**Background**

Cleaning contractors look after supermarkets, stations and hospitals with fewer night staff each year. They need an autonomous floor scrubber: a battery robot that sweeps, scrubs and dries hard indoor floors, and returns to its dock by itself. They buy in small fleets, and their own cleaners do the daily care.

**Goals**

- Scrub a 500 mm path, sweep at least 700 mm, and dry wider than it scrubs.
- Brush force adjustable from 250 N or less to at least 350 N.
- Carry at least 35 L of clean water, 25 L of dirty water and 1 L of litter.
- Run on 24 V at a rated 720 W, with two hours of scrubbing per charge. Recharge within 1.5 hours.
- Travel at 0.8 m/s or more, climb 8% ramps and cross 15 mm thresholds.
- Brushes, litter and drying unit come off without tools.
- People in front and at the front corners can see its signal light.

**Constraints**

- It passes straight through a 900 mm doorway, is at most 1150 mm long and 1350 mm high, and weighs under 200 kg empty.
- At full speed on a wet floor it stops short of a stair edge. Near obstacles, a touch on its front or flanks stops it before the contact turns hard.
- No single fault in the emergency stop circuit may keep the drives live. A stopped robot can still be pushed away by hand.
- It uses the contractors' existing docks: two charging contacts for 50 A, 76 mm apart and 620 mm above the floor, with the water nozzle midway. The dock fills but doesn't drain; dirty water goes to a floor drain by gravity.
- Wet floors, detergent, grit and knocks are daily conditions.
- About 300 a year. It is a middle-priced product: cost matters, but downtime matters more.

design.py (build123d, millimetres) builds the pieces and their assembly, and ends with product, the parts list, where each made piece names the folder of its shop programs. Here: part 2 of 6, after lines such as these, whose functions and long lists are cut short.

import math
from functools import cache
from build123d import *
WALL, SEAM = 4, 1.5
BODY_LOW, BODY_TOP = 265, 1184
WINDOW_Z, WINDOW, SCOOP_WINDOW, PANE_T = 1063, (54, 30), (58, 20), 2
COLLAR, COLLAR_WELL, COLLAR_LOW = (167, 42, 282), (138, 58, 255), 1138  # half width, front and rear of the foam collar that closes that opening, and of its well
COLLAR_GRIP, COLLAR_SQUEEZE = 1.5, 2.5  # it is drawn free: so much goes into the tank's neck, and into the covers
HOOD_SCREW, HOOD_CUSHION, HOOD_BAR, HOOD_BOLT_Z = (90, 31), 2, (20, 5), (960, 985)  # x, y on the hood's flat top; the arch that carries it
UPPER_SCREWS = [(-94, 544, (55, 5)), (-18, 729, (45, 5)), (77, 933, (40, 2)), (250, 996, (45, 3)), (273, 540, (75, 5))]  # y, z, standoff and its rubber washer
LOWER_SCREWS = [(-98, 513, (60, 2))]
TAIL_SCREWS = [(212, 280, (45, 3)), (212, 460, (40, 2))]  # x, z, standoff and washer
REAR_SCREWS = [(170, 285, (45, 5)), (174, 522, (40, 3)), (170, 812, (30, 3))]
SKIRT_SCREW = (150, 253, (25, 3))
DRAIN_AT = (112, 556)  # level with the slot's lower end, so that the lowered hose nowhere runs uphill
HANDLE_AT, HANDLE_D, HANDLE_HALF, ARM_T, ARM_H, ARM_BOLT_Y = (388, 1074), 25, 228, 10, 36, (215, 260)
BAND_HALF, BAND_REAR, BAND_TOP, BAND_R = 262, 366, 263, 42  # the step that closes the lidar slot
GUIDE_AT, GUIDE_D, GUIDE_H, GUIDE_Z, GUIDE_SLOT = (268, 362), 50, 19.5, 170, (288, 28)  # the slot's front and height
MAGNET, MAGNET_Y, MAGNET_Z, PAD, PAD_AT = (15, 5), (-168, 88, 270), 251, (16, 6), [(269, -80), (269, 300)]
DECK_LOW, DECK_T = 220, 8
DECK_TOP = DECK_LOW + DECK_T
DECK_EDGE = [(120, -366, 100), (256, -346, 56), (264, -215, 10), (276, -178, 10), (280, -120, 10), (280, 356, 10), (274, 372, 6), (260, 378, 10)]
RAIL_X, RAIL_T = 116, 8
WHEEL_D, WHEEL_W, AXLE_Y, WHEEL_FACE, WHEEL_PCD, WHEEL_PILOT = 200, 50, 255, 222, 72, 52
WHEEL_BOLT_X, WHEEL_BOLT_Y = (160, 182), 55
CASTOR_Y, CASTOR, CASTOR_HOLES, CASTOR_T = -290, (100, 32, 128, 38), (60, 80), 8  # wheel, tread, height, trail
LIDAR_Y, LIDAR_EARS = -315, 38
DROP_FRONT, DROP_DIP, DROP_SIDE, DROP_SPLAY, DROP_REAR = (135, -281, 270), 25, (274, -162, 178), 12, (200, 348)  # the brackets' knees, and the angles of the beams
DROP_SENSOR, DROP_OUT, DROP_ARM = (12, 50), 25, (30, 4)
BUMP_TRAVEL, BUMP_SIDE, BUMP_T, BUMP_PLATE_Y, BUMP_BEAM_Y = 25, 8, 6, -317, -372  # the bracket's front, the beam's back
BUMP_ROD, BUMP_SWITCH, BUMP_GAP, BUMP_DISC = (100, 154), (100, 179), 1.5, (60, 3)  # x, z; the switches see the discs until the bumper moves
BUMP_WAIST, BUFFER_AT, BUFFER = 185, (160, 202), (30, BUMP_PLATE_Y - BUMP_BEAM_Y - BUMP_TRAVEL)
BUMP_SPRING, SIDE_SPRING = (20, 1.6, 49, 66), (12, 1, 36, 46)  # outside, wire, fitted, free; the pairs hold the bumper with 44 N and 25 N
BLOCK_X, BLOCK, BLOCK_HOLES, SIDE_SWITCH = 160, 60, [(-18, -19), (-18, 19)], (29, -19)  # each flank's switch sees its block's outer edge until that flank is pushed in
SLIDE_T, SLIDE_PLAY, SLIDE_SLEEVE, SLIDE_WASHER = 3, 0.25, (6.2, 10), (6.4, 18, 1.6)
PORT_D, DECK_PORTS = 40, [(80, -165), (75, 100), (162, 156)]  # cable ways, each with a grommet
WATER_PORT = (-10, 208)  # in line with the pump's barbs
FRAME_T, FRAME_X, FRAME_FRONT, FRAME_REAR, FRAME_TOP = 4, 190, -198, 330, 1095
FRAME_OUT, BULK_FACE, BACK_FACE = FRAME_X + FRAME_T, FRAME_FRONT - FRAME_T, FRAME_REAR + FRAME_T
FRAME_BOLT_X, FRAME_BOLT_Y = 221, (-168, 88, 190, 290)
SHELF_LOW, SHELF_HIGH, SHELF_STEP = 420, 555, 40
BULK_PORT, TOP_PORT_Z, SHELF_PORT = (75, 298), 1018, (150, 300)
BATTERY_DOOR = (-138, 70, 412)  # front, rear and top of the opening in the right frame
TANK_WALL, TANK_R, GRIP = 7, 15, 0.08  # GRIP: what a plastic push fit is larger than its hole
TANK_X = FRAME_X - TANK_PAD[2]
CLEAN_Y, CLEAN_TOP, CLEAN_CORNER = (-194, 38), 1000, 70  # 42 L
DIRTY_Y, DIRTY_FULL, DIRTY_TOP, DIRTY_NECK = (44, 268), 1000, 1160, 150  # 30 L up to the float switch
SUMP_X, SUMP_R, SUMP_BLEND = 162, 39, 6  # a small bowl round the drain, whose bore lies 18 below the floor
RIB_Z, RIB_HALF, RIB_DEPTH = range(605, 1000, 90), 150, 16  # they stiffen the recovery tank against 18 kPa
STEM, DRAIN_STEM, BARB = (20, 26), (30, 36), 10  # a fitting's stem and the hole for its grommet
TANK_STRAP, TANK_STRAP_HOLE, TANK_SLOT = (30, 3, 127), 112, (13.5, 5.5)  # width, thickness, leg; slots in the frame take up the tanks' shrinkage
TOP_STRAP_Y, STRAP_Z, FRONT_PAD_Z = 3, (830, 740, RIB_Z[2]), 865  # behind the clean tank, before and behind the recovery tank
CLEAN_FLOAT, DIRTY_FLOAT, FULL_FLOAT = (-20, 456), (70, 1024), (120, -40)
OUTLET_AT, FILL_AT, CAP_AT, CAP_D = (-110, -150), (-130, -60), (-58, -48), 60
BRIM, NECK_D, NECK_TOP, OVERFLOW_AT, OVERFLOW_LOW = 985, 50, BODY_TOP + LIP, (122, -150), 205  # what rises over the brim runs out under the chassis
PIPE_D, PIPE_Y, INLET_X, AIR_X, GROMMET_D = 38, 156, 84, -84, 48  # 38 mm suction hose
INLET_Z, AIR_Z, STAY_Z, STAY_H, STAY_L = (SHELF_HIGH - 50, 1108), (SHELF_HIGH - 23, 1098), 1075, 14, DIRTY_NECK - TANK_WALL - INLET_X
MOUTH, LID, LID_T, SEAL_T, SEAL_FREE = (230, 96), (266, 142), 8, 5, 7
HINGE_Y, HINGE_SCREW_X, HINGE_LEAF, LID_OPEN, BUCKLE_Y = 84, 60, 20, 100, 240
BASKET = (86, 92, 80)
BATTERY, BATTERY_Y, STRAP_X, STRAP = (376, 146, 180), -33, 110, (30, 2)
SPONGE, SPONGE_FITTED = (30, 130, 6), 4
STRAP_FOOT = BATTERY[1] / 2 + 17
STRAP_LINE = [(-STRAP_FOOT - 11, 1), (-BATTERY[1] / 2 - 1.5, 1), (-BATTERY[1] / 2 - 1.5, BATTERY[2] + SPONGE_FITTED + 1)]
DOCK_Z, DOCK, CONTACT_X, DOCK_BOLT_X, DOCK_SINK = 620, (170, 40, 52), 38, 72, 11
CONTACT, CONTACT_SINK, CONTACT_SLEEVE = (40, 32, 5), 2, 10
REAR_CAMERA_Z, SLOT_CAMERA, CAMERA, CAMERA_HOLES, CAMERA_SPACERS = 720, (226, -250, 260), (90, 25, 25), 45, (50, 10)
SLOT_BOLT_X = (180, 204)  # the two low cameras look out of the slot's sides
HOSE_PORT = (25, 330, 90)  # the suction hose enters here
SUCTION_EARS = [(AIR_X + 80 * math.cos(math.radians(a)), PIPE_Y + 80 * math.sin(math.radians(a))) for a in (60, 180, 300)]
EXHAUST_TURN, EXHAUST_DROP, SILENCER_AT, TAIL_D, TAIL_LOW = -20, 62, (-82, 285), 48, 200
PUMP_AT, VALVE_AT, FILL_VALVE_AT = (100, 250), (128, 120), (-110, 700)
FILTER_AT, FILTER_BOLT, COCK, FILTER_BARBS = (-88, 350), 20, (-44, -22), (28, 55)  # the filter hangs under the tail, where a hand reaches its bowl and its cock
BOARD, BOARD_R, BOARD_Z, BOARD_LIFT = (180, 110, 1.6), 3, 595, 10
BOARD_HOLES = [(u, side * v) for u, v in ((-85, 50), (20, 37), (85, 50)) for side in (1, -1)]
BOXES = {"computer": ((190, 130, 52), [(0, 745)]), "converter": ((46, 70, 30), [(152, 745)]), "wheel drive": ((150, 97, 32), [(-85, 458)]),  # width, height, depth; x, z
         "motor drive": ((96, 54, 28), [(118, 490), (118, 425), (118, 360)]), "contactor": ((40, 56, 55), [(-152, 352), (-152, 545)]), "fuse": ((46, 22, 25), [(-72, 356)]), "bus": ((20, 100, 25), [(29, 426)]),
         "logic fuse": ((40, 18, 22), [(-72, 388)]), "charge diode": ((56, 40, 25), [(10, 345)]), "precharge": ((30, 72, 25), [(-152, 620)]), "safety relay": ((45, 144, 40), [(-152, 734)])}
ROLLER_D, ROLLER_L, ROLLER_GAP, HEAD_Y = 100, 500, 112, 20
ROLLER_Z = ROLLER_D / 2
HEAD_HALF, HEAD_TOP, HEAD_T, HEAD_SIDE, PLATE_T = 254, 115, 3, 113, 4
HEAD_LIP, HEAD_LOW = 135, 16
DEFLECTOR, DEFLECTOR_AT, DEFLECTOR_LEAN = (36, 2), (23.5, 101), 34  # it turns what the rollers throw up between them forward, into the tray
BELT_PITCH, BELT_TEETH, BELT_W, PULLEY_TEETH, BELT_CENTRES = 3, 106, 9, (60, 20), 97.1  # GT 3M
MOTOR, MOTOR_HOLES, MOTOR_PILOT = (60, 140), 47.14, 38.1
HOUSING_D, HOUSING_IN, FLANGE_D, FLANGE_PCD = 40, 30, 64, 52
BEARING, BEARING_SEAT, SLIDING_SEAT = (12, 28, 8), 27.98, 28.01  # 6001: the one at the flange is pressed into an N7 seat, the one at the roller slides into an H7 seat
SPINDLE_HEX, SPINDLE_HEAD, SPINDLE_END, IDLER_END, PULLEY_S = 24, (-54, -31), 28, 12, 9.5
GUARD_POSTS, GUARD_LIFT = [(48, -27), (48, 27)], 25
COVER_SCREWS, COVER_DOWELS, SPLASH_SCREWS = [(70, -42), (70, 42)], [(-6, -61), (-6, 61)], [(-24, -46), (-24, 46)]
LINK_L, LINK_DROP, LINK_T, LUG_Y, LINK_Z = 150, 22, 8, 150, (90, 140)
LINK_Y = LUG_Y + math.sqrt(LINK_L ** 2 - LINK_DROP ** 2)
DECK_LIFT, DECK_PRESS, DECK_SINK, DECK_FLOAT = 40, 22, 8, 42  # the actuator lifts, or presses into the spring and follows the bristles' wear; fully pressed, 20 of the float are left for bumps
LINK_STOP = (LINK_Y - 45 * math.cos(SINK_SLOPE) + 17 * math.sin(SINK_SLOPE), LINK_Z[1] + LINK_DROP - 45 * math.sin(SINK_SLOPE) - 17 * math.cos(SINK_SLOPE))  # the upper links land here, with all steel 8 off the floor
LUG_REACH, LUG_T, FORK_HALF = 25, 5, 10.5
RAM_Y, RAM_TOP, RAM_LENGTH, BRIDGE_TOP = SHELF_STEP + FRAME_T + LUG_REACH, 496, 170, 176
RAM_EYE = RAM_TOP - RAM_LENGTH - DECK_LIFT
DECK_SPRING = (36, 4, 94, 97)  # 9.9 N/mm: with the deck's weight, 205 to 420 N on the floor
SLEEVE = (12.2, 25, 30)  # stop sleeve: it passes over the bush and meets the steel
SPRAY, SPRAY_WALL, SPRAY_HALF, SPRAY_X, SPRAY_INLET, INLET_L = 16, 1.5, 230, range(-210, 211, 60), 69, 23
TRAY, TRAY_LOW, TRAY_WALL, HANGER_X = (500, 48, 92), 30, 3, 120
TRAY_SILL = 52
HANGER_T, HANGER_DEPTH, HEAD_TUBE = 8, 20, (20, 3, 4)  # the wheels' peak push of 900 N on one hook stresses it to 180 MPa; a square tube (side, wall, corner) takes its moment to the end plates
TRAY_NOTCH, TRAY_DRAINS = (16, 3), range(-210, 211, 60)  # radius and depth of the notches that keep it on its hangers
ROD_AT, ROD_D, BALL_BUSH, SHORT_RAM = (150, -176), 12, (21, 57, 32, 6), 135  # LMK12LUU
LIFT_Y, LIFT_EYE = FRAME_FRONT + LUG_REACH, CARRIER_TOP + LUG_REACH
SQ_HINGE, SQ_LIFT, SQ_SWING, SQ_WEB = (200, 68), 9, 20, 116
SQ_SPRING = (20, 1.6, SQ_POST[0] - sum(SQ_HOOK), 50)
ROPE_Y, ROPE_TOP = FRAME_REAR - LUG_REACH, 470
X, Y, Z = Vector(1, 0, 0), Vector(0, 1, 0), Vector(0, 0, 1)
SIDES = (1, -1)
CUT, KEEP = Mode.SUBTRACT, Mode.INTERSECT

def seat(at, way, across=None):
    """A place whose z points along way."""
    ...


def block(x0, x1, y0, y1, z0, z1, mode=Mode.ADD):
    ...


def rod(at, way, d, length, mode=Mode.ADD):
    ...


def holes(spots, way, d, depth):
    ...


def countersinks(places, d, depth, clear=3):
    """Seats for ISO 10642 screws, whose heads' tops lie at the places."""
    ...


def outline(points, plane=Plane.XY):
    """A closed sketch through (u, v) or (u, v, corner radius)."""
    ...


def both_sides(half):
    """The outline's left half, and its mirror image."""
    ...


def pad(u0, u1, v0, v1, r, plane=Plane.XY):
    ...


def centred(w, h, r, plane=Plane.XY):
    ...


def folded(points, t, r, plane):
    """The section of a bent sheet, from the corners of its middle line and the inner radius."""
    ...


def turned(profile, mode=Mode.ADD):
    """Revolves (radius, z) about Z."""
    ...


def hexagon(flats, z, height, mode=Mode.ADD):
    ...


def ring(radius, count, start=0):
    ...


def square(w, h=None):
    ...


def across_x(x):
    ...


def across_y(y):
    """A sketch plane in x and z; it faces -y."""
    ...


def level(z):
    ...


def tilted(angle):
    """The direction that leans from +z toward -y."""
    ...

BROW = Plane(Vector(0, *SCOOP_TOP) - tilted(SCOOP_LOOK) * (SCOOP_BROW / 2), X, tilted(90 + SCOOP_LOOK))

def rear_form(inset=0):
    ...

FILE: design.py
def make_bumper_beam():  # it sets the pitch of the two rods and meets the buffers; the slides' sleeves run in its slots
    half, ear, sleeve = BLOCK / 2, BUFFER_AT[1] - BUMP_ROD[1] + 14, SLIDE_SLEEVE[1]
    root, end = BLOCK_X - half - 22, BLOCK_X + SIDE_SWITCH[0] + 11
    with BuildPart() as beam:
        extrude(outline(both_sides([(root, -18, 10), (root + 12, -half - 1, 6), (end, -half - 1, 6), (end, 10, 10), (BUFFER_AT[0] + 18, ear, 10), (BUFFER_AT[0] - 18, ear, 10), (root, 18, 10)])), amount=BUMP_T)
        with BuildSketch():
            with Locations(*pairs([(BLOCK_X + u, v) for u, v in BLOCK_HOLES])):
                SlotOverall(sleeve + 2 * BUMP_SIDE, sleeve + 0.4)
            with Locations(*pairs([(BLOCK_X, 0)])):
                Rectangle(SIDE_SPRING[2], SIDE_SPRING[0] + 0.5)
        extrude(amount=BUMP_T, mode=CUT)
        holes(pairs([(BUMP_ROD[0], 0)]), Z, 6.6, BUMP_T)
        holes(pairs([(BLOCK_X + SIDE_SWITCH[0], SIDE_SWITCH[1])]), Z, 8, BUMP_T)
    return beam.part


def make_stop_disc():
    return washer(6.6, *BUMP_DISC)


# ================================================================ Chassis
def pairs(spots):
    return [(side * x, *rest) for side in SIDES for x, *rest in spots]


WHEEL_BOLT_AT = pairs([(x, AXLE_Y + v * WHEEL_BOLT_Y) for x in WHEEL_BOLT_X for v in SIDES])
FRAME_BOLT_AT = pairs([(FRAME_BOLT_X, y) for y in FRAME_BOLT_Y])
STRAP_BOLT_AT = pairs([(STRAP_X, BATTERY_Y + v * STRAP_FOOT) for v in SIDES])
BATTERY_STOP_AT = [(-BATTERY[0] / 2 - 6, BATTERY_Y + v * 50) for v in SIDES]
LIDAR_BOLT_AT = [(0, LIDAR_Y + v * LIDAR_EARS) for v in SIDES]
BUSH_BOLT_AT = pairs([(ROD_AT[0] + u, ROD_AT[1] + v) for u, v in ring(16, 4, 45)])
WATER_BOLT_AT = [(x + u * half, y) for (x, y), half in ((PUMP_AT, 36), (VALVE_AT, 24)) for u in SIDES]
FILTER_BOLT_AT = [(FILTER_AT[0] + u * FILTER_BOLT, FILTER_AT[1]) for u in SIDES]
FILTER_INLET = (FILTER_AT[0] + COCK[0], FILTER_AT[1])
BUMP_BOLT_AT = pairs([(BUMP_ROD[0] + u, BUMP_ROD[1] + v) for u, v in ring(16, 4, 45)])


def make_deck_plate():
    with BuildPart() as plate:
        extrude(outline(both_sides(DECK_EDGE)), amount=DECK_T)
        extrude(pad(-26, 26, LIFT_Y - 24, LIFT_Y + 63, 12), amount=DECK_T, mode=CUT)  # brush actuator
        for spots, d in ((WHEEL_BOLT_AT, 9), (FRAME_BOLT_AT + pairs([GUIDE_AT]), 8), (STRAP_BOLT_AT + BATTERY_STOP_AT, 6), (WATER_BOLT_AT + LIDAR_BOLT_AT + BUSH_BOLT_AT, 4), (pairs([DROP_REAR]), DROP_SENSOR[0]),
                         (pairs(DECK_PORTS) + [WATER_PORT], PORT_D), (pairs([ROD_AT]), BALL_BUSH[0] + 0.4), ([(0, RAM_Y)], 50), ([(0, ROPE_Y)], 32), ([FILTER_INLET], 24), ([SILENCER_AT], TAIL_D + 2),
                         ([OVERFLOW_AT], STEM[0] + 2), (FILTER_BOLT_AT, 6.6)):
            holes(spots, Z, d, DECK_T)
    return plate.part


def make_rail():
    """Under the deck plate, in y and z: it carries the deck's links and the squeegee's hinge."""
    with BuildPart() as rail:
        extrude(outline([(172, DECK_LOW), (172, 52, 14), (225, 52, 20), (272, 94, 20), (318, 94, 14), (318, DECK_LOW)]), amount=RAIL_T)
        holes([(LINK_Y, z + LINK_DROP) for z in LINK_Z] + [LINK_STOP], Z, 8, RAIL_T)
        holes([SQ_HINGE], Z, 12, RAIL_T)
        extrude(pad(195, 240, 130, 190, 20), amount=RAIL_T, mode=CUT)
    return rail.part


def make_castor_bracket():
    high = DECK_LOW - CASTOR[2]
    with BuildPart() as bracket:
        extrude(folded([(-59, high), (-59, CASTOR_T / 2), (59, CASTOR_T / 2), (59, high)], CASTOR_T, 10, Plane.XZ), amount=54, both=True)
        holes(square(*CASTOR_HOLES), Z, 8, CASTOR_T)
        block(-70, 70, BUMP_PLATE_Y - CASTOR_Y - 1, BUMP_PLATE_Y + BUMP_T - CASTOR_Y + 1, BUMP_WAIST - CASTOR[2] - 1, high, CUT)  # the bumper's bracket passes
    return bracket.part


FRONT_KNEE, FRONT_TAB, FRONT_LOOK = Vector(0, *DROP_FRONT[1:]), tilted(DROP_DIP), tilted(90 + DROP_DIP)
FRONT_DROP = seat(FRONT_KNEE + FRONT_TAB * 24 + FRONT_LOOK * (DROP_ARM[1] / 2), FRONT_LOOK, X)
SIDE_KNEE, SIDE_TAB, SIDE_LOOK = Vector(DROP_SIDE[0], 0, DROP_SIDE[2]), -X.rotate(Axis.Y, -DROP_SPLAY), -Z.rotate(Axis.Y, -DROP_SPLAY)
SIDE_DROP = seat(SIDE_KNEE + SIDE_TAB * 17 + SIDE_LOOK * 1.5, SIDE_LOOK, Y)


def make_bumper_bracket():
    """Across the nose: one plate sets the pitch of the bumper's two ball bushes."""
    low, end = BUMP_ROD[1] - 22, BUFFER_AT[0] + 22
    through = lambda spots, d: holes([(x, BUMP_PLATE_Y, z) for x, z in spots], Y, d, BUMP_T)
    with BuildPart() as bracket:
        extrude(outline(both_sides([(end, DECK_LOW), (end, BUFFER_AT[1] - 18, 8), (BUMP_ROD[0] + 26, low, 8), (74, low, 8), (74, BUMP_WAIST, 6)]), across_y(BUMP_PLATE_Y + BUMP_T)), amount=BUMP_T)
        through(pairs([BUMP_ROD]), BALL_BUSH[0] + 0.4)
        through(BUMP_BOLT_AT, 4)
        through(pairs([BUMP_SWITCH, BUFFER_AT]), 8)
    return bracket.part


def make_front_drop_bracket():
    """It reaches out from the bulkhead, above the lidar's plane; its bent tab aims the sensor."""
    (w, t), tip = DROP_ARM, FRONT_KNEE + FRONT_TAB * 38
    with BuildPart() as bracket:
        extrude(folded([(BULK_FACE, FRONT_KNEE.Z), (FRONT_KNEE.Y, FRONT_KNEE.Z), (tip.Y, tip.Z)], t, t, Plane.YZ), amount=w / 2, both=True)
        holes([FRONT_DROP.position], -FRONT_LOOK, DROP_SENSOR[0], t)
    return bracket.part


def make_drop_bracket():
    tip = SIDE_KNEE + SIDE_TAB * 30
    with BuildPart() as bracket:
        extrude(folded([(SIDE_KNEE.X, DECK_LOW), (SIDE_KNEE.X, SIDE_KNEE.Z), (tip.X, tip.Z)], 3, 3, Plane.XZ), amount=13, both=True)
        holes([SIDE_DROP.position], -SIDE_LOOK, DROP_SENSOR[0], 3)
    return bracket.part


def make_wheel_bracket():
    """The axle runs along z from the outer face; x points up."""
    top = DECK_LOW - WHEEL_D / 2
    with BuildPart() as bracket:
        extrude(folded([(-60, -4), (top - 4, -4), (top - 4, -74)], 8, 12, Plane.XZ), amount=70, both=True)
        extrude(outline([(-50, -42, 25), (-50, 42, 25), (70, 70), (top, 70), (top, -70), (70, -70)]), amount=-80, mode=KEEP)
        holes([(0, 0)], -Z, WHEEL_PILOT + 0.4, 8)
        holes(ring(WHEEL_PCD / 2, 4, 45), -Z, 9, 8)
        holes([(top, v * WHEEL_BOLT_Y, x - WHEEL_FACE) for x in WHEEL_BOLT_X for v in SIDES], -X, 8, 8)
    return bracket.part


def make_hub_motor_stator():
    """Brake and encoder can, flange, axle and wound stack."""
    with BuildPart() as stator:
        turned([(0, -37), (WHEEL_PILOT / 2, -37, 3), (WHEEL_PILOT / 2, 0), (45, 0), (45, 9.5), (12.5, 9.5), (12.5, 30), (48, 30), (48, 22), (64, 22), (64, 48), (48, 48), (48, 40), (12.5, 40), (12.5, 55), (0, 55)])
        holes(ring(WHEEL_PCD / 2, 4, 45), Z, 8, 9.5)
        holes([(*p, 22) for p in ring(57, 27)], Z, 7, 26)
    return stator.part


def make_hub_motor_rotor():
    with BuildPart() as rotor:
        turned([(12.55, 10), (50, 10), (54, 14), (80, 14), (80, 56), (54, 56), (46, 60), (0, 60), (0, 55.5), (12.55, 55.5), (12.55, 50), (64.8, 50), (64.8, 20), (12.55, 20)])
    return rotor.part


def make_tyre():
    r = WHEEL_D / 2
    grooves = [p for z in (23, 35, 47) for p in ((r, z - 1.5), (r - 2.5, z - 1), (r - 2.5, z + 1), (r, z + 1.5))]
    with BuildPart() as tyre:
        turned([(80, 10), (r, 10, 7), *grooves, (r, 10 + WHEEL_W, 7), (80, 10 + WHEEL_W)])
    return tyre.part


def make_castor_plate():
    with BuildPart() as plate:
        extrude(centred(100, 85, 8), amount=-3)
        holes(square(*CASTOR_HOLES[::-1]), -Z, 9, 3)
        turned([(0, -3), (24, -3), (30, -7.9), (6, -7.9), (6, -16.1), (9, -16.1), (7, -19), (0, -19)])
    return plate.part


def castor_fork(castor, race, pin):
    """The swivel axis is z, the top of the castor lies at 0, and the wheel trails at -x."""
    d, w, height, trail = castor
    t, axle, top = d / 40, d / 2 - height, -0.08 * d
    with BuildPart() as fork:
        extrude(outline([(-race / 2, 2 * top), (-race / 2, top), (race / 2, top), (race / 2, 2 * top), (0.1 * d - trail, axle - 0.12 * d, 0.08 * d), (-0.14 * d - trail, axle - 0.12 * d, 0.08 * d)], Plane.XZ), amount=0.7 * w + t, both=True)
        block(-d, d, -0.7 * w, 0.7 * w, 2 * top, -height, CUT)
        rod((0, 0, top), -Z, race, -top)
        rod((0, 0, 0), -Z, pin + 0.1, -2 * top, CUT)
        rod((-trail, -0.7 * w - t - d / 20, axle), Y, d / 10, 1.4 * w + 2 * t + d / 10)
    return fork.part


def castor_wheel(castor):
    d, w, _, _ = castor
    half = [(d / 20 + 0.05, 0.7 * w - 0.2), (0.11 * d, 0.7 * w - 0.2), (0.11 * d, 0.2 * w), (0.34 * d, 0.2 * w), (0.37 * d, w / 2), (d / 2, w / 2, w / 5)]
    with BuildPart() as wheel:
        turned(half + [(p[0], -p[1], *p[2:]) for p in half[::-1]])
    return wheel.part


def make_castor_fork():
    return castor_fork(CASTOR, 64, 12)


def make_castor_wheel():
    return castor_wheel(CASTOR)


# ================================================================ Upright frame
def box_screws(kind):
    """x, z of the screws that hold each unit of that kind on the bulkhead."""
    (w, h, _), spots = BOXES[kind]
    return [(x + u * (w / 2 + 7), z + v) for x, z in spots for u in SIDES for v in ((-h / 3, h / 3) if w > 120 else (0,))]


BOX_BOLT_AT = [p for kind in BOXES for p in box_screws(kind)]
BOARD_BOLT_AT = [(u, BOARD_Z + v) for u, v in BOARD_HOLES]
BULK_PORTS = pairs([BULK_PORT]) + [(0, TOP_PORT_Z)]
CAMERA_BRACKET_AT = [(side * 25, 958) for side in SIDES]
FILL_BOLT_AT = [(FILL_VALVE_AT[0] + u * 24, FILL_VALVE_AT[1]) for u in SIDES]
SLOT_BOLT_AT = pairs([(x, SLOT_CAMERA[2]) for x in SLOT_BOLT_X])
HOOD_BOLT_AT = [(HOOD_SCREW[1], z) for z in HOOD_BOLT_Z]
# Over and behind the clean tank, before and behind the recovery tank; each strap's legs run along its -z
TANK_STRAPS = [Pos(0, TOP_STRAP_Y, CLEAN_TOP + SPONGE_FITTED + TANK_STRAP[1])] + [seat((0, y + way * TANK_STRAP[1], z), Y * way, X) for y, way, z in zip((CLEAN_Y[1], *DIRTY_Y), (1, -1, 1), STRAP_Z)]
TANK_BOLTS = [at * Pos(0, 0, -TANK_STRAP_HOLE) for at in TANK_STRAPS]


def camera_holes(x, z):
    return [(x + side * CAMERA_HOLES / 2, z) for side in SIDES]


@cache
def frame_side(side):
    middle, foot, lip = FRAME_X + FRAME_T / 2, DECK_TOP + FRAME_T / 2, BAND_HALF - WALL - MAGNET[1] - FRAME_T / 2
    through = lambda spots, d: holes([(side * FRAME_X, y, z) for y, z in spots], X * side, d, FRAME_T)
    with BuildPart() as plate:
        extrude(folded([(side * middle, FRAME_TOP), (side * middle, foot), (side * lip, foot), (side * lip, BAND_TOP - 1)], FRAME_T, FRAME_T, across_y(FRAME_REAR)), amount=FRAME_REAR - FRAME_FRONT)
        extrude(outline([(FRAME_FRONT, 200), (FRAME_REAR, 200), (FRAME_REAR, 1000, 20), (290, FRAME_TOP, 10), (130, FRAME_TOP, 20), (FRAME_FRONT, 810)], Plane.YZ), amount=300, both=True, mode=KEEP)
        front, rear, top = BATTERY_DOOR
        door = [(front, 200), (rear, 200), (rear, top, 15), (-170, top, 15), (-170, 285, 15), (front, 285, 10)]  # the battery slides out to the right
        extrude(pad(-170, 50, 285, 400, 25, Plane.YZ) if side > 0 else outline(door, Plane.YZ), amount=300, both=True, mode=CUT)
        extrude(pad(105, 295, 270, 480, 25, Plane.YZ), amount=300, both=True, mode=CUT)  # pump bay
        holes([(side * FRAME_BOLT_X, y, DECK_TOP) for y in FRAME_BOLT_Y], Z, 9, FRAME_T)
        through([row[:2] for row in UPPER_SCREWS + LOWER_SCREWS], 4)
        through(HOOD_BOLT_AT, 5.5)
        for at in TANK_BOLTS:
            extrude(centred(*TANK_SLOT, TANK_SLOT[1] / 2, Plane(at.position + X * (side * FRAME_X), Plane(at).z_dir, X * side)), amount=FRAME_T, mode=CUT)
        through([(y, HANDLE_AT[1]) for y in ARM_BOLT_Y], 9)
        through(*(([DRAIN_AT], 48) if side > 0 else ([CLEAN_FLOAT], 28)))
    return plate.part


def make_left_frame():
    return frame_side(1)


def make_right_frame():
    return frame_side(-1)


def make_bulkhead():
    """In x and z."""
    with BuildPart() as plate:
        extrude(outline(both_sides([(252, DECK_TOP), (252, BAND_TOP - 1, 4), (FRAME_OUT + 6, BAND_TOP + 10, 4), (FRAME_OUT, 810, 10), (60, 1090, 10)])), amount=FRAME_T)
        holes(BOX_BOLT_AT + CAMERA_BRACKET_AT + SLOT_BOLT_AT, Z, 4, FRAME_T)
        holes(BOARD_BOLT_AT, Z, 3, FRAME_T)
        holes(camera_holes(0, WINDOW_Z), Z, 3.4, FRAME_T)
        holes(BULK_PORTS, Z, PORT_D, FRAME_T)
    return plate.part


def make_back_plate():
    """In x and z."""
    with BuildPart() as plate:
        extrude(outline(both_sides([(228, DECK_TOP), (228, 480, 6), (FRAME_OUT, 515, 10), (FRAME_OUT, 960, 6)])), amount=FRAME_T)
        holes(pairs([row[:2] for row in TAIL_SCREWS + REAR_SCREWS + [SKIRT_SCREW]] + [(DOCK_BOLT_X, DOCK_Z)]) + FILL_BOLT_AT, Z, 4, FRAME_T)
        holes(camera_holes(0, REAR_CAMERA_Z), Z, 3.4, FRAME_T)
        holes([HOSE_PORT[:2]], Z, HOSE_PORT[2], FRAME_T)
        extrude(pad(-56, 56, DOCK_Z - 15, DOCK_Z + 15, 8), amount=FRAME_T, mode=CUT)
        extrude(pad(-130, 130, 770, 920, 25), amount=FRAME_T, mode=CUT)
    return plate.part


def make_shelf():
    low, high, step, room = SHELF_LOW - FRAME_T / 2, SHELF_HIGH - FRAME_T / 2, SHELF_STEP + FRAME_T / 2, SUMP_R + SUMP_BLEND + 3
    with BuildPart() as shelf:
        extrude(folded([(FRAME_FRONT, low), (step, low), (step, high), (FRAME_REAR, high)], FRAME_T, FRAME_T, Plane.YZ), amount=FRAME_X, both=True)
        holes([(x, PIPE_Y, SHELF_HIGH) for x in (INLET_X, AIR_X)], -Z, GROMMET_D + 12, FRAME_T)
        holes([(*p, SHELF_HIGH) for p in SUCTION_EARS], -Z, 5, FRAME_T)
        holes([(*OUTLET_AT, SHELF_LOW), (*OVERFLOW_AT, SHELF_LOW)], -Z, 46, FRAME_T)
        extrude(pad(SUMP_X - room, FRAME_X + 2 * room, DRAIN_AT[0] - room, DRAIN_AT[0] + room, room, level(SHELF_HIGH)), amount=-FRAME_T, mode=CUT)  # the sump hangs through
        holes(pairs([(*SHELF_PORT, SHELF_HIGH)]), -Z, PORT_D, FRAME_T)
    return shelf.part


def make_actuator_lug():
    """The pin lies at the origin, the welded foot at -x."""
    with BuildPart() as lug:
        extrude(outline([(-LUG_REACH, -12), (12, -12, 12), (12, 12, 12), (-LUG_REACH, 12)]), amount=LUG_T)
        holes([(0, 0)], Z, 6.2, LUG_T)
    return lug.part


def make_battery_strap():
    with BuildPart() as strap:
        extrude(folded(STRAP_LINE + [(-y, z) for y, z in STRAP_LINE[::-1]], STRAP[1], 3, Plane.YZ), amount=STRAP[0] / 2, both=True)
        holes([(0, v * STRAP_FOOT) for v in SIDES], Z, 6.6, 2)
    return strap.part


TANK_STRAP_LINE = both_sides([(FRAME_X - TANK_STRAP[1] / 2, -TANK_STRAP[1] / 2), (FRAME_X - TANK_STRAP[1] / 2, -TANK_STRAP[2])][::-1])
ARCH_TOP, ARCH_X, ARCH_HIP = BODY_TOP - WALL - HOOD_CUSHION, FRAME_X - HOOD_BAR[1] / 2, 62
ARCH_LINE = both_sides([(ARCH_X, HOOD_BOLT_Z[0] - 12), (ARCH_X, ARCH_TOP - HOOD_BAR[1] / 2 - ARCH_HIP), (ARCH_X - ARCH_HIP, ARCH_TOP - HOOD_BAR[1] / 2)])


def make_tank_strap():
    w, t, _ = TANK_STRAP
    with BuildPart() as strap:
        extrude(folded(TANK_STRAP_LINE, t, 2 * t, Plane.XZ), amount=w / 2, both=True)
        holes([(-FRAME_X, 0, -TANK_STRAP_HOLE)], X, 5, 2 * FRAME_X)
    return strap.part


def make_strap_cushion():
    """It lies in a flute of the recovery tank, and keeps it down."""
    half = TANK_STRAP[0] / 2
    with BuildPart() as cushion:
        extrude(outline([(-half, 0), (-half, -RIB_DEPTH - 4, half - 1), (half, -RIB_DEPTH - 4, half - 1), (half, 0)], Plane.YZ), amount=RIB_HALF - 30, both=True)
    return cushion.part


def make_hood_arch():
    """It carries the hood, and the blow on the stop button."""
    w, t = HOOD_BAR
    with BuildPart() as arch:
        extrude(folded(ARCH_LINE, t, 2 * t, Plane.XZ), amount=w / 2, both=True)
        holes([(-FRAME_X, 0, z) for z in HOOD_BOLT_Z], X, 5, 2 * FRAME_X)
        holes(pairs([(HOOD_SCREW[0], 0, ARCH_TOP)]), -Z, 4, t)
    return arch.part


def make_battery_pad():
    with BuildPart() as sponge:
        extrude(centred(*SPONGE[:2], 0), amount=-SPONGE[2])
    return sponge.part


LOWER_CAMERA = Location(BROW.offset(-WALL - PANE_T - 1.5 - CAMERA[2]))


def make_camera_bracket():
    back = Plane(LOWER_CAMERA).offset(-1)
    tip, knee = (back.from_local_coords((0, v)) for v in (13, -26))
    with BuildPart() as bracket:
        extrude(folded([(BULK_FACE - 1, 946), (BULK_FACE - 1, knee.Z), (knee.Y, knee.Z), (tip.Y, tip.Z)], 2, 2, Plane.YZ), amount=35, both=True)
        holes([(x, BULK_FACE, z) for x, z in CAMERA_BRACKET_AT], -Y, 4.5, 2)
        holes([back.from_local_coords((x, 0, 1)) for x, _ in camera_holes(0, 0)], -back.z_dir, 3.4, 2)
    return bracket.part


def make_slot_bracket():
    """The camera's back lies on z = 0, the bulkhead at +x."""
    foot = BULK_FACE - SLOT_CAMERA[1] - 1
    with BuildPart() as bracket:
        extrude(folded([(-CAMERA_HOLES / 2 - 8, -1), (foot, -1), (foot, SLOT_BOLT_X[0] - SLOT_CAMERA[0] - 8)], 2, 2, Plane.XZ), amount=12, both=True)
        holes(camera_holes(0, 0), -Z, 3.4, 2)
        holes([(foot - 1, 0, x - SLOT_CAMERA[0]) for x in SLOT_BOLT_X], X, 4.5, 2)
    return bracket.part


def make_dock_block():
    """It stands on the back plate, and reaches through the rear panel. The dock charges and fills; only the hose drains"""
    with BuildPart() as dock:
        extrude(centred(*DOCK[:2], 6), amount=DOCK[2])
        holes([(0, 0)], Z, 17, DOCK[2])
        holes(pairs([(CONTACT_X, 0)]), Z, CONTACT_SLEEVE + 0.2, DOCK[2])
        with Locations(*pairs([(CONTACT_X, 0, DOCK[2])])):  # slots keep the contacts from turning
            Box(CONTACT[0] + 0.4, DOCK[1], 2 * CONTACT_SINK, mode=CUT)
        holes(pairs([(DOCK_BOLT_X, 0)]), Z, 4.5, DOCK[2])
        holes(pairs([(DOCK_BOLT_X, 0, DOCK[2])]), -Z, 8, DOCK_SINK)
    return dock.part


def make_charging_contact():
    """Its screw is drawn up on a brass sleeve, so that no plastic bears the contact's pressure."""
    with BuildPart() as contact:
        extrude(centred(*CONTACT[:2], 4), amount=CONTACT[2])
        countersinks([Pos(0, 0, CONTACT[2])], 5, CONTACT[2])
    return contact.part


def make_controller_board():
    with BuildPart() as board:
        extrude(centred(*BOARD[:2], BOARD_R), amount=BOARD[2])
        holes(BOARD_HOLES, Z, 3.2, BOARD[2])
    return board.part


# ================================================================ Tanks
FLUTE_R = 28


def flutes(places, half, inset):
    """Round grooves along the places' z, which stiffen a tank's broad wall."""
    r, end = FLUTE_R + inset, half + inset
    with Locations(*places):
        add(revolve(outline([(0, -end), (r, -end, r - 1), (r, end, r - 1), (0, end)], Plane.XZ), Axis.Z, mode=Mode.PRIVATE), mode=CUT)


@cache
def clean_form(inset=0):
    x, (y0, y1) = TANK_X - inset, CLEAN_Y
    with BuildPart() as form:
        extrude(outline(both_sides([(x, y0 + inset, CLEAN_CORNER - inset), (x, y1 - inset, 25 - inset)]), level(SHELF_LOW + inset)), amount=CLEAN_TOP - SHELF_LOW - 2 * inset)
        fillet(form.edges().group_by(Axis.Z)[0] + form.edges().group_by(Axis.Z)[-1], TANK_R - inset)
        flutes([Pos(u, y, (SHELF_LOW + CLEAN_TOP) / 2) for u in (-60, 60) for y in (y0 + 6 - FLUTE_R, y1 - 6 + FLUTE_R)], (CLEAN_TOP - SHELF_LOW) / 2 - 50, inset)
    return form.part


@cache
def dirty_form(inset=0):
    x, neck, (y0, y1), r, slope = TANK_X - inset, DIRTY_NECK - inset, DIRTY_Y, TANK_R + 1 - inset, inset * math.tan(math.radians(15))
    rise = (TANK_X - DIRTY_NECK) / math.tan(math.radians(30))
    floor, bowl = SHELF_HIGH + inset, SUMP_R - inset
    half = [(x, floor, r), (x, DIRTY_FULL - slope, r + 20), (neck, DIRTY_FULL + rise - slope, 30 + inset), (neck, DIRTY_TOP - inset, r)]
    with BuildPart() as form:
        extrude(outline([(x, floor)] + both_sides(half)[1:], across_y(y1 - inset)), amount=y1 - y0 - 2 * inset)
        with Locations(seat((SUMP_X, *DRAIN_AT), X, Z)):
            add(revolve(outline([(0, -bowl), (bowl, -bowl, bowl), (bowl, x - SUMP_X), (0, x - SUMP_X)], Plane.XZ), Axis.Z, mode=Mode.PRIVATE))
        fillet([e for e in form.faces().filter_by(Axis.Z).sort_by(Axis.Z)[0].edges() if SUMP_X - SUMP_R < e.center().X < x - 1 and y0 + TANK_R < e.center().Y < y1 - TANK_R], SUMP_BLEND + inset)
        fillet([e for e in form.faces().filter_by(Axis.X).sort_by(Axis.X)[-1].edges() if e.center().Z < floor + 1], r)
        fillet(form.edges().group_by(Axis.Y)[0] + form.edges().group_by(Axis.Y)[-1], TANK_R - inset)
        flutes([seat((0, y, z), X, Z) for z in RIB_Z for y in (y0 + RIB_DEPTH - FLUTE_R, y1 - RIB_DEPTH + FLUTE_R)], RIB_HALF, inset)
        fillet([edge for face in form.faces().filter_by(Axis.Y) for wire in face.inner_wires() for edge in wire.edges()], 9 - inset)
    return form.part


LID_SEATS = [Pos(side * HINGE_SCREW_X, HINGE_Y - 12, DIRTY_TOP) for side in SIDES]
# The clean tank's outlet, inlet, empty and full switches; the recovery tank's full switch
TANK_PORTS = [seat((*OUTLET_AT, SHELF_LOW), -Z, X), Pos(*FILL_AT, CLEAN_TOP), seat((-TANK_X, *CLEAN_FLOAT), -X), Pos(*FULL_FLOAT, CLEAN_TOP), seat((DIRTY_FLOAT[0], DIRTY_Y[0], DIRTY_FLOAT[1]), -Y)]
PIPE_PORTS, DRAIN_PORT = [seat((x, PIPE_Y, SHELF_HIGH), -Z) for x in (INLET_X, AIR_X)], seat((TANK_X, *DRAIN_AT), X)
CAP_SEAT, BUCKLE_SEAT = Pos(*CAP_AT, CLEAN_TOP), Pos(0, BUCKLE_Y, DIRTY_TOP)
OVERFLOW_PORT, STAY_SEATS = seat((*OVERFLOW_AT, SHELF_LOW), -Z), [seat((side * DIRTY_NECK, PIPE_Y, STAY_Z), X * side) for side in SIDES]


def tank_holes(places, d, depth=TANK_WALL + 3):
    """Where each opens, which way it goes in, diameter, depth."""
    return [(at.position, -Plane(at).z_dir, d, depth) for at in places]


CLEAN_HOLES = tank_holes(TANK_PORTS[:4] + [OVERFLOW_PORT], STEM[1]) + tank_holes([CAP_SEAT], CAP_D)
DIRTY_HOLES = (tank_holes(STAY_SEATS, 6.6) + tank_holes(LID_SEATS, 5, 5.5) + tank_holes(PIPE_PORTS, GROMMET_D) + tank_holes([DRAIN_PORT], DRAIN_STEM[1])
               + tank_holes(TANK_PORTS[4:], STEM[1]) + tank_holes([BUCKLE_SEAT], 11))


def tank_mouth():
    return centred(*MOUTH, 12, level(DIRTY_TOP).shift_origin((0, PIPE_Y, DIRTY_TOP)))


def make_clean_tank():
    with BuildPart() as tank:
        add(clean_form())
        add(clean_form(TANK_WALL), mode=CUT)
        for at, way, d, depth in CLEAN_HOLES:
            rod(at, way, d, depth, CUT)
    return tank.part

def make_recovery_tank():
    with BuildPart() as tank:
        add(dirty_form())
        add(dirty_form(TANK_WALL), mode=CUT)
        extrude(tank_mouth(), amount=-10, mode=CUT)
        for at, way, d, depth in DIRTY_HOLES:
            rod(at, way, d, depth, CUT)
    return tank.part


def tube(d, wall, length):
    with BuildPart() as part:
        turned([(d / 2 - wall, 0), (d / 2, 0), (d / 2, length), (d / 2 - wall, length)])
    return part.part


def make_inlet_pipe():
    return tube(PIPE_D, 2, INLET_Z[1] - INLET_Z[0])


def make_air_pipe():
    return tube(PIPE_D, 2, AIR_Z[1] - AIR_Z[0])


def make_filler_neck():
    return tube(NECK_D, 2, NECK_TOP - BRIM)


def make_overflow_pipe():
    return tube(STEM[0], 2, BRIM - OVERFLOW_LOW)


def collar_well():
    """The room over the tank's flat top."""
    half, front, rear = COLLAR_WELL
    return extrude(pad(-half, half, front, rear, 6, level(DIRTY_TOP - 3)), amount=BODY_TOP - DIRTY_TOP + 10, taper=-3, mode=Mode.PRIVATE)


@cache
def make_neck_collar():
    """Closed-cell foam between the tank's neck and the covers. What is spilt runs into the mouth, or off over the rear panel."""
    half, front, rear = COLLAR
    with BuildPart() as collar:
        extrude(pad(-half, half, front, rear, 20, level(COLLAR_LOW)), amount=BODY_TOP - COLLAR_LOW + 2, taper=1)
        with Locations((0, 0, COLLAR_SQUEEZE)):
            add(rear_form(WALL), mode=KEEP)
        add(dirty_form(COLLAR_GRIP), mode=CUT)
        add(collar_well(), mode=CUT)
    return collar.part


def make_tank_cover():
    with BuildPart() as cover:
        extrude(centred(*LID, 14), amount=LID_T)
        holes(pairs([(HINGE_SCREW_X, HINGE_Y + 12 - PIPE_Y)]), Z, 4, LID_T)
    return cover.part


def make_cover_seal():
    """Sponge; the buckle squeezes it. Two ears close the holes of the hinge's screws."""
    with BuildPart() as seal:
        extrude(centred(LID[0] - 4, LID[1] - 2, 13), amount=-SEAL_FREE)
        extrude(centred(LID[0] - 28, LID[1] - 24, 6), amount=-SEAL_FREE, mode=CUT)
        for x, y in pairs([(HINGE_SCREW_X, HINGE_Y + 12 - PIPE_Y)]):
            rod((x, y, 0), -Z, 18, SEAL_FREE)
    return seal.part


def make_hinge_bar():
    with BuildPart() as bar:
        block(-80, 80, -10, 10, 0, SEAL_T + LID_T)
        holes(pairs([(HINGE_SCREW_X, 0)]), Z, 4.5, SEAL_T + LID_T)
    return bar.part


def hinge_leaf(way):
    """A leaf of the cover's hinge, whose pin is the x axis; the moving one has the middle knuckle and the stop."""
    with BuildPart() as leaf:
        block(-80, 80, way * 4, way * HINGE_LEAF, -3.5, -1.5)
        for x0, x1 in ([(-40, 40)] if way > 0 else [(-80, -40.2), (40.2, 80)]):
            block(x0, x1, 0, way * 4, -3.5, -1.5)
            rod((x0, 0, 0), X, 7, x1 - x0)
        if way > 0:
            with Locations(Rot(-LID_OPEN, 0, 0) * Pos(0, -4.5, -0.5)):
                Box(40, 9, 2)
        rod((-80, 0, 0), X, 3.1 if way > 0 else 3, 160, CUT if way > 0 else Mode.ADD)
        holes(pairs([(HINGE_SCREW_X, way * 12, -3.5)]), Z, 4.5, 2)
    return leaf.part


def make_cover_buckle():
    """Turned over the cover's edge, it holds it on its seal."""
    under = SEAL_T + LID_T
    with BuildPart() as buckle:
        extrude(outline([(-9, -30, 8), (9, -30, 8), (12, 12, 11), (-12, 12, 11)], level(under)), amount=19.5 - under)
        foot = buckle.faces().sort_by(Axis.Z)[0]
        chamfer(foot.edges(), 6, 2.5, reference=foot)  # a ramp that draws the cover down
        rod((0, 0, 0), Z, 21, 19.5)
        holes([(0, 0)], Z, 10.4, 20)
    return buckle.part


def make_debris_basket():
    """It hangs in the tank's mouth by two lips; the inlet blows in over its low wall."""
    w, d, h = BASKET
    with BuildPart() as basket:
        extrude(folded([(-d / 2 - 11, 0.5), (0.5 - d / 2, 0.5), (0.5 - d / 2, -h), (d / 2 - 0.5, -h), (d / 2 - 0.5, 0.5), (d / 2 + 11, 0.5)], 1, 1, Plane.YZ), amount=w / 2 - 3, both=True)
        extrude(folded([(0.5 - w / 2, -12), (0.5 - w / 2, -h), (w / 2 - 0.5, -h), (w / 2 - 0.5, 26 - h)], 1, 1, Plane.XZ), amount=d / 2 - 3, both=True)
        for u in range(-28, 29, 8):
            extrude(pad(u - 1, u + 1, -32, 32, 1, level(-h)), amount=1, both=True, mode=CUT)
            extrude(pad(u - 1, u + 1, 12 - h, -30, 1, Plane.XZ), amount=d, both=True, mode=CUT)
    return basket.part


# ================================================================ Roller deck
def make_roller_housing():
    side, top = HEAD_SIDE - HEAD_T / 2, HEAD_TOP - HEAD_T / 2
    with BuildPart() as housing:
        extrude(folded([(-side, HEAD_LIP), (-side, top), (side, top), (side, 22)], HEAD_T, 4, Plane.YZ), amount=HEAD_HALF, both=True)
        holes([(x, 0, HEAD_TOP) for x in SPRAY_X], -Z, 8, HEAD_T)
    return housing.part


def make_housing_tube():
    side, wall, r = HEAD_TUBE
    with BuildPart() as bar:
        extrude(centred(side, side, r, Plane.YZ), amount=HEAD_HALF, both=True)
        extrude(centred(side - 2 * wall, side - 2 * wall, r - wall, Plane.YZ), amount=HEAD_HALF, both=True, mode=CUT)
    return bar.part


DEFLECTOR_PLACE = Pos(0, *DEFLECTOR_AT) * Rot(-DEFLECTOR_LEAN, 0, 0)


def make_litter_deflector():
    """The jets fall through its holes."""
    w, t = DEFLECTOR
    with BuildPart() as strip:
        Box(2 * HEAD_HALF, w, t)
        holes([(x, (HEAD_Y - DEFLECTOR_AT[0]) / math.cos(math.radians(DEFLECTOR_LEAN)), -t) for x in SPRAY_X], Z, 10, 2 * t)
    return strip.part


def make_end_plate():
    """The driven roller's axis is z, x points up, and the other roller leaves through the arch."""
    near, arch, low, lip, lobe = ROLLER_GAP / 2 - HEAD_SIDE, ROLLER_D / 2 + 3, HEAD_LOW - ROLLER_Z, HEAD_LIP - ROLLER_Z, BELT_CENTRES + 31.4
    edge = [(low, near, 6), (lip + 4, near, 10), (lobe, -33, 8), (lobe, 33, 8), (lip, 48, 6), (lip, ROLLER_GAP + 70, 8), (low, ROLLER_GAP + 70, 6),
            (low, ROLLER_GAP + arch, 3), (arch, ROLLER_GAP + arch, arch), (arch, ROLLER_GAP - arch, arch), (low, ROLLER_GAP - arch, 3)]
    on_cover = lambda spots: [(u, ROLLER_GAP + v) for u, v in spots]
    with BuildPart() as plate:
        extrude(outline(edge), amount=PLATE_T)
        for spots, d in (([(0, 0)], HOUSING_D + 0.3), ([(BELT_CENTRES, 0)], MOTOR_PILOT + 2), (ring(FLANGE_PCD / 2, 4, 45) + GUARD_POSTS + on_cover(COVER_SCREWS), 4), (on_cover(COVER_DOWELS), 5)):
            holes(spots, Z, d, PLATE_T)
        for u, v in square(MOTOR_HOLES):  # slots tension the belt
            extrude(pad(BELT_CENTRES + u - 3.75, BELT_CENTRES + u + 3.75, v - 2.75, v + 2.75, 2.75), amount=PLATE_T, mode=CUT)
    return plate.part


def make_end_cover():
    with BuildPart() as cover:
        extrude(pad(HEAD_LOW - ROLLER_Z, 84, -69, 69, 8), amount=PLATE_T)
        for spots, d in (([(0, 0)], HOUSING_D + 0.3), (ring(FLANGE_PCD / 2, 4, 45) + SPLASH_SCREWS, 4), (COVER_SCREWS, 5), (COVER_DOWELS, 5.5)):
            holes(spots, Z, d, PLATE_T)
    return cover.part


def make_splash_skirt():
    with BuildPart() as skirt:
        extrude(pad(1 - ROLLER_Z, -14, -66, 66, 4), amount=3)
        holes([(0, 0)], Z, FLANGE_D + 4, 3)
        holes(SPLASH_SCREWS, Z, 4.5, 3)
    return skirt.part


def make_belt_guard():
    low, high = HEAD_LOW - ROLLER_Z + 0.75, BELT_CENTRES + 26
    with BuildPart() as guard:
        extrude(folded([(-38.75, 1 - GUARD_LIFT), (-38.75, 0.75), (38.75, 0.75), (38.75, 1 - GUARD_LIFT)], 1.5, 1.5, across_x(low + 4)), amount=high - low - 8)
        extrude(folded([(low, 8 - GUARD_LIFT), (low, 0.75), (high, 0.75), (high, 8 - GUARD_LIFT)], 1.5, 1.5, Plane.XZ), amount=35, both=True)
        holes(GUARD_POSTS, Z, 4.5, 1.5)
    return guard.part


HOUSING_TOP = 2 * PLATE_T
HOUSING_PROFILE = [(14.5, HOUSING_TOP), (FLANGE_D / 2, HOUSING_TOP), (FLANGE_D / 2, PLATE_T), (HOUSING_D / 2, PLATE_T), (HOUSING_D / 2, 1 - HOUSING_IN), (HOUSING_D / 2 - 1, -HOUSING_IN),
                   (14.5, -HOUSING_IN), (SLIDING_SEAT / 2, 0.5 - HOUSING_IN), (SLIDING_SEAT / 2, BEARING[2] - HOUSING_IN), (12, BEARING[2] - HOUSING_IN), (12, 0), (BEARING_SEAT / 2, 0), (BEARING_SEAT / 2, HOUSING_TOP - 0.5)]


def make_bearing_housing():
    """Two 6001 bearings; it reaches into the roller's core."""
    with BuildPart() as housing:
        turned(HOUSING_PROFILE)
        countersinks([Pos(*p, HOUSING_TOP) for p in ring(FLANGE_PCD / 2, 4, 45)], 4, PLATE_T)
    return housing.part


def spindle_profile(end, longer=0):
    """The head runs close in front of the bearing, and keeps hair out of it."""
    r, low, high = BEARING[0] / 2, SPINDLE_HEAD[0] - longer, SPINDLE_HEAD[1]
    return [(0, end), (r - 0.5, end), (r, end - 0.5), (r, HOUSING_TOP + 1.1), (r - 0.25, HOUSING_TOP + 1.1), (r - 0.25, HOUSING_TOP), (r, HOUSING_TOP),  # DIN 471 groove
            (r, -HOUSING_IN), (8, -HOUSING_IN), (8, high), (13.5, high), (13.5, low + 2), (11.5, low), (0, low)]


def spindle(end, longer=0):
    with BuildPart() as shaft:
        hexagon(SPINDLE_HEX, -70, 110)
        turned(spindle_profile(end, longer), KEEP)
        if not longer:
            block(BEARING[0] / 2 - 1, 8, -8, 8, end - 8, end, CUT)  # flat for the pulley's set screw
    return shaft.part


def make_drive_spindle():
    return spindle(SPINDLE_END)


def make_idler_spindle():
    return spindle(IDLER_END, PLATE_T)


def make_roller_brush():
    """Its core pushes by hand onto the spindles' hexagons; small ribs take up the play, and the end cover keeps it on."""
    half = ROLLER_L / 2
    with BuildPart() as brush:
        with BuildSketch(level(-half)):
            Circle(30)
            with PolarLocations(39, 16):
                Rectangle(ROLLER_D - 78.2, 5)
        extrude(amount=ROLLER_L)
        with Locations(*[(0, 0, z) for z in range(-225, 226, 25)]):
            add(tube(ROLLER_D + 4, ROLLER_D / 2 - 28, 6).moved(Pos(0, 0, -3)), mode=CUT)
        for end in SIDES:
            rod((0, 0, end * half), Z * -end, HOUSING_D + 6, HOUSING_IN - 2, CUT)
            hexagon(SPINDLE_HEX + 0.4, end * half, end * (SPINDLE_HEAD[0] + 3), CUT)
            for u, v in ring((SPINDLE_HEX - GRIP / 2) / 2 + 3, 6, 30):
                rod((u, v, end * (half + 2 - HOUSING_IN)), Z * -end, 6, 22)
        rod((0, 0, 56 - half), Z, 50, ROLLER_L - 112, CUT)
    return brush.part


BELT_R = [n * BELT_PITCH / (2 * math.pi) for n in PULLEY_TEETH]
BELT_LEAN = math.asin((BELT_R[0] - BELT_R[1]) / BELT_CENTRES)
BELT_RUN, BELT_LAND = BELT_CENTRES * math.cos(BELT_LEAN), 0.38


def on_belt(s):
    """The point s along the belt's pitch line, from where it leaves the large pulley, and the way outward there."""
    (big, small), top = BELT_R, math.pi / 2 - BELT_LEAN
    for length, centre, r, angle, curved in ((BELT_RUN, 0, big, top, 0), (2 * top * small, BELT_CENTRES, small, top, 1), (BELT_RUN, BELT_CENTRES, small, -top, 0), (1e9, 0, big, -top, 1)):
        if s <= length:
            out = Vector(math.cos(angle - curved * s / r), math.sin(angle - curved * s / r))
            return X * centre + out * r + out.cross(Z) * (0 if curved else s), out
        s -= length


def make_timing_belt():
    with BuildPart() as belt:
        with BuildSketch():
            for grow, mode in ((0.85, Mode.ADD), (-BELT_LAND, CUT)):
                corners = [(c + (r + grow) * math.sin(BELT_LEAN), side * (r + grow) * math.cos(BELT_LEAN)) for side in SIDES for c, r in zip((0, BELT_CENTRES), BELT_R)]
                with BuildLine():
                    Line(corners[0], corners[1])
                    ThreePointArc(corners[1], (BELT_CENTRES + BELT_R[1] + grow, 0), corners[3])
                    Line(corners[3], corners[2])
                    ThreePointArc(corners[2], (-BELT_R[0] - grow, 0), corners[0])
                make_face(mode=mode)
            with Locations(*[p - out * 0.6 for p, out in (on_belt(k * BELT_PITCH) for k in range(BELT_TEETH))]):
                Circle(0.85)
        extrude(amount=BELT_W)
    return belt.part


def pulley(which, bore):
    r = BELT_R[which] - BELT_LAND
    out = on_belt(BELT_PITCH * (85, 36)[which])[1]
    with BuildPart() as wheel:
        with BuildSketch(level(1.5)):
            Circle(r)
            with PolarLocations(r - 0.22, PULLEY_TEETH[which], math.degrees(math.atan2(out.Y, out.X))):
                Circle(0.95, mode=CUT)
        extrude(amount=BELT_W + 1)
        for z, d, h in ((0, 2 * r + 4.5, 1.5), (BELT_W + 2.5, 2 * r + 4.5, 1), (BELT_W + 3.5, bore + 12, 6)):
            rod((0, 0, z), Z, d, h)
        holes([(0, 0)], Z, bore, 20)
        holes([(0, 0, BELT_W + 6.5)], X, 4, bore / 2 + 6)
    return wheel.part


def make_roller_motor_case():
    side, length = MOTOR
    with BuildPart() as case:
        extrude(centred(side, side, 5), amount=-12)
        rod((0, 0, -12), -Z, side - 1, length - 12)
        rod((0, 0, 0), Z, MOTOR_PILOT, 1.6)
        holes([(0, 0, 2)], -Z, 8.1, length - 6)
        holes([(0, 0, -14)], -Z, 31, length - 32)
        holes(square(MOTOR_HOLES), -Z, 5, 10)
    return case.part


def make_roller_motor_rotor():
    with BuildPart() as rotor:
        turned([(0, SPINDLE_END), (4, SPINDLE_END), (4, -14.3), (15, -14.3), (15, 18.3 - MOTOR[1]), (4, 18.3 - MOTOR[1]), (4, 9 - MOTOR[1]), (0, 9 - MOTOR[1])])
        block(3.5, 5, -4, 4, SPINDLE_END - 15, SPINDLE_END, CUT)
    return rotor.part


def make_spray_bar():
    """A square tube on the housing, with a cap welded on each end."""
    inner = SPRAY / 2 - SPRAY_WALL
    with BuildPart() as bar:
        extrude(pad(-SPRAY / 2, SPRAY / 2, 0, SPRAY, 0, Plane.YZ), amount=SPRAY_HALF, both=True)
        extrude(pad(-inner, inner, SPRAY_WALL, SPRAY - SPRAY_WALL, 0, Plane.YZ), amount=SPRAY_HALF, both=True, mode=CUT)
        holes([(x, 0) for x in SPRAY_X], Z, 1.5, 2)
        holes([(SPRAY_INLET, SPRAY / 2, SPRAY / 2)], -Y, BARB - 3, 2)
    return bar.part


def make_spray_cap():
    with BuildPart() as cap:
        extrude(centred(SPRAY - 1, SPRAY - 1, 1), amount=SPRAY_WALL)
    return cap.part


def make_spray_inlet():
    """It points to the rear, so that the hose rises in a wide bend to its port."""
    r = BARB / 2
    with BuildPart() as barb:
        turned([(r - 1.5, 0), (r + 1, 0), (r + 1, 4), (r, 4), *[p for z in (INLET_L - 12, INLET_L - 6) for p in ((r, z), (r + 0.6, z))], (r - 0.3, INLET_L), (r - 1.5, INLET_L)])
    return barb.part


def make_deck_lug():
    """In y and z, over the housing's rear edge."""
    back = HEAD_Y + HEAD_SIDE
    with BuildPart() as lug:
        extrude(outline([(back - 22, HEAD_TOP), (back, HEAD_TOP), (back, 62), (LUG_Y + 15, LINK_Z[0] - 8, 14), (LUG_Y + 15, LINK_Z[1] + 15, 14), (back, LINK_Z[1] + 15, 10), (back - 22, HEAD_TOP + 14, 3)]), amount=RAIL_T)
        holes([(LUG_Y, z) for z in LINK_Z], Z, 8, RAIL_T)
    return lug.part


def make_deck_link():
    with BuildPart() as link:
        extrude(pad(-12, LINK_L + 12, -12, 12, 12), amount=LINK_T)
        holes([(0, 0), (LINK_L, 0)], Z, 12, LINK_T)
    return link.part


def make_lift_bridge():
    foot = HEAD_TOP - BRIDGE_TOP
    with BuildPart() as bridge:
        extrude(folded([(-38, foot), (-38, -2), (38, -2), (38, foot)], 4, 5, Plane.XZ), amount=22, both=True)
        holes([(0, 0)], -Z, 12, 4)
    return bridge.part


PLUNGER_SEAT = RAM_EYE - BRIDGE_TOP - DECK_SPRING[2]  # below its pin
PLUNGER_END = RAM_EYE - BRIDGE_TOP + 5
PLUNGER_TIP = PLUNGER_END + 12
PLUNGER_STOP = RAM_EYE - BRIDGE_TOP - SLEEVE[2] - DECK_FLOAT
PLUNGER_PROFILE = [(11, 11), (15.5, 11), (16, 10.5), (16, 5 - PLUNGER_SEAT), (19, 5 - PLUNGER_SEAT), (19, -PLUNGER_SEAT), (13, -PLUNGER_SEAT), (13, -PLUNGER_STOP), (4.97, -PLUNGER_STOP), (4.97, -PLUNGER_END),
                   (4, -PLUNGER_END), (4, 1 - PLUNGER_TIP), (3, -PLUNGER_TIP), (0, -PLUNGER_TIP), (0, -13), (11, -13)]


def make_deck_plunger():
    """The actuator's eye is pinned in its cup; it presses the deck down through the spring, and lifts it by its nut."""
    with BuildPart() as plunger:
        turned(PLUNGER_PROFILE)
        holes([(-20, 0, 0)], X, 6.1, 40)
    return plunger.part


def coil(spring):
    """The room that a coil spring takes as fitted."""
    return tube(spring[0], spring[1], spring[2])


def make_deck_spring():
    return coil(DECK_SPRING)


def make_bumper_spring():
    return coil(BUMP_SPRING)


def make_side_spring():
    return coil(SIDE_SPRING)


def make_centring_spring():
    return coil(SQ_SPRING)


@cache
def tray_form(inset=0):
    with BuildPart() as form:
        block(inset - TRAY[0] / 2, TRAY[0] / 2 - inset, inset - TRAY[1] / 2, TRAY[1] / 2 - inset, inset, TRAY[2] - inset)
        fillet(form.edges(), 7 - inset)
        holes(pairs([(HANGER_X, -TRAY[1], TRAY_NOTCH[1] - TRAY_NOTCH[0])]), Y, 2 * (TRAY_NOTCH[0] + inset), 2 * TRAY[1])
    return form.part


def tray_mouth():
    return pad(12 - TRAY[0] / 2, TRAY[0] / 2 - 12, TRAY_SILL, TRAY[2] - 8, 5, across_y(TRAY[1] / 2))


def make_litter_tray():
    with BuildPart() as tray:
        add(tray_form())
        add(tray_form(TRAY_WALL), mode=CUT)
        extrude(tray_mouth(), amount=TRAY_WALL + 2, mode=CUT)
        holes([(x, 0) for x in TRAY_DRAINS], Z, 4, TRAY_WALL)
    return tray.part
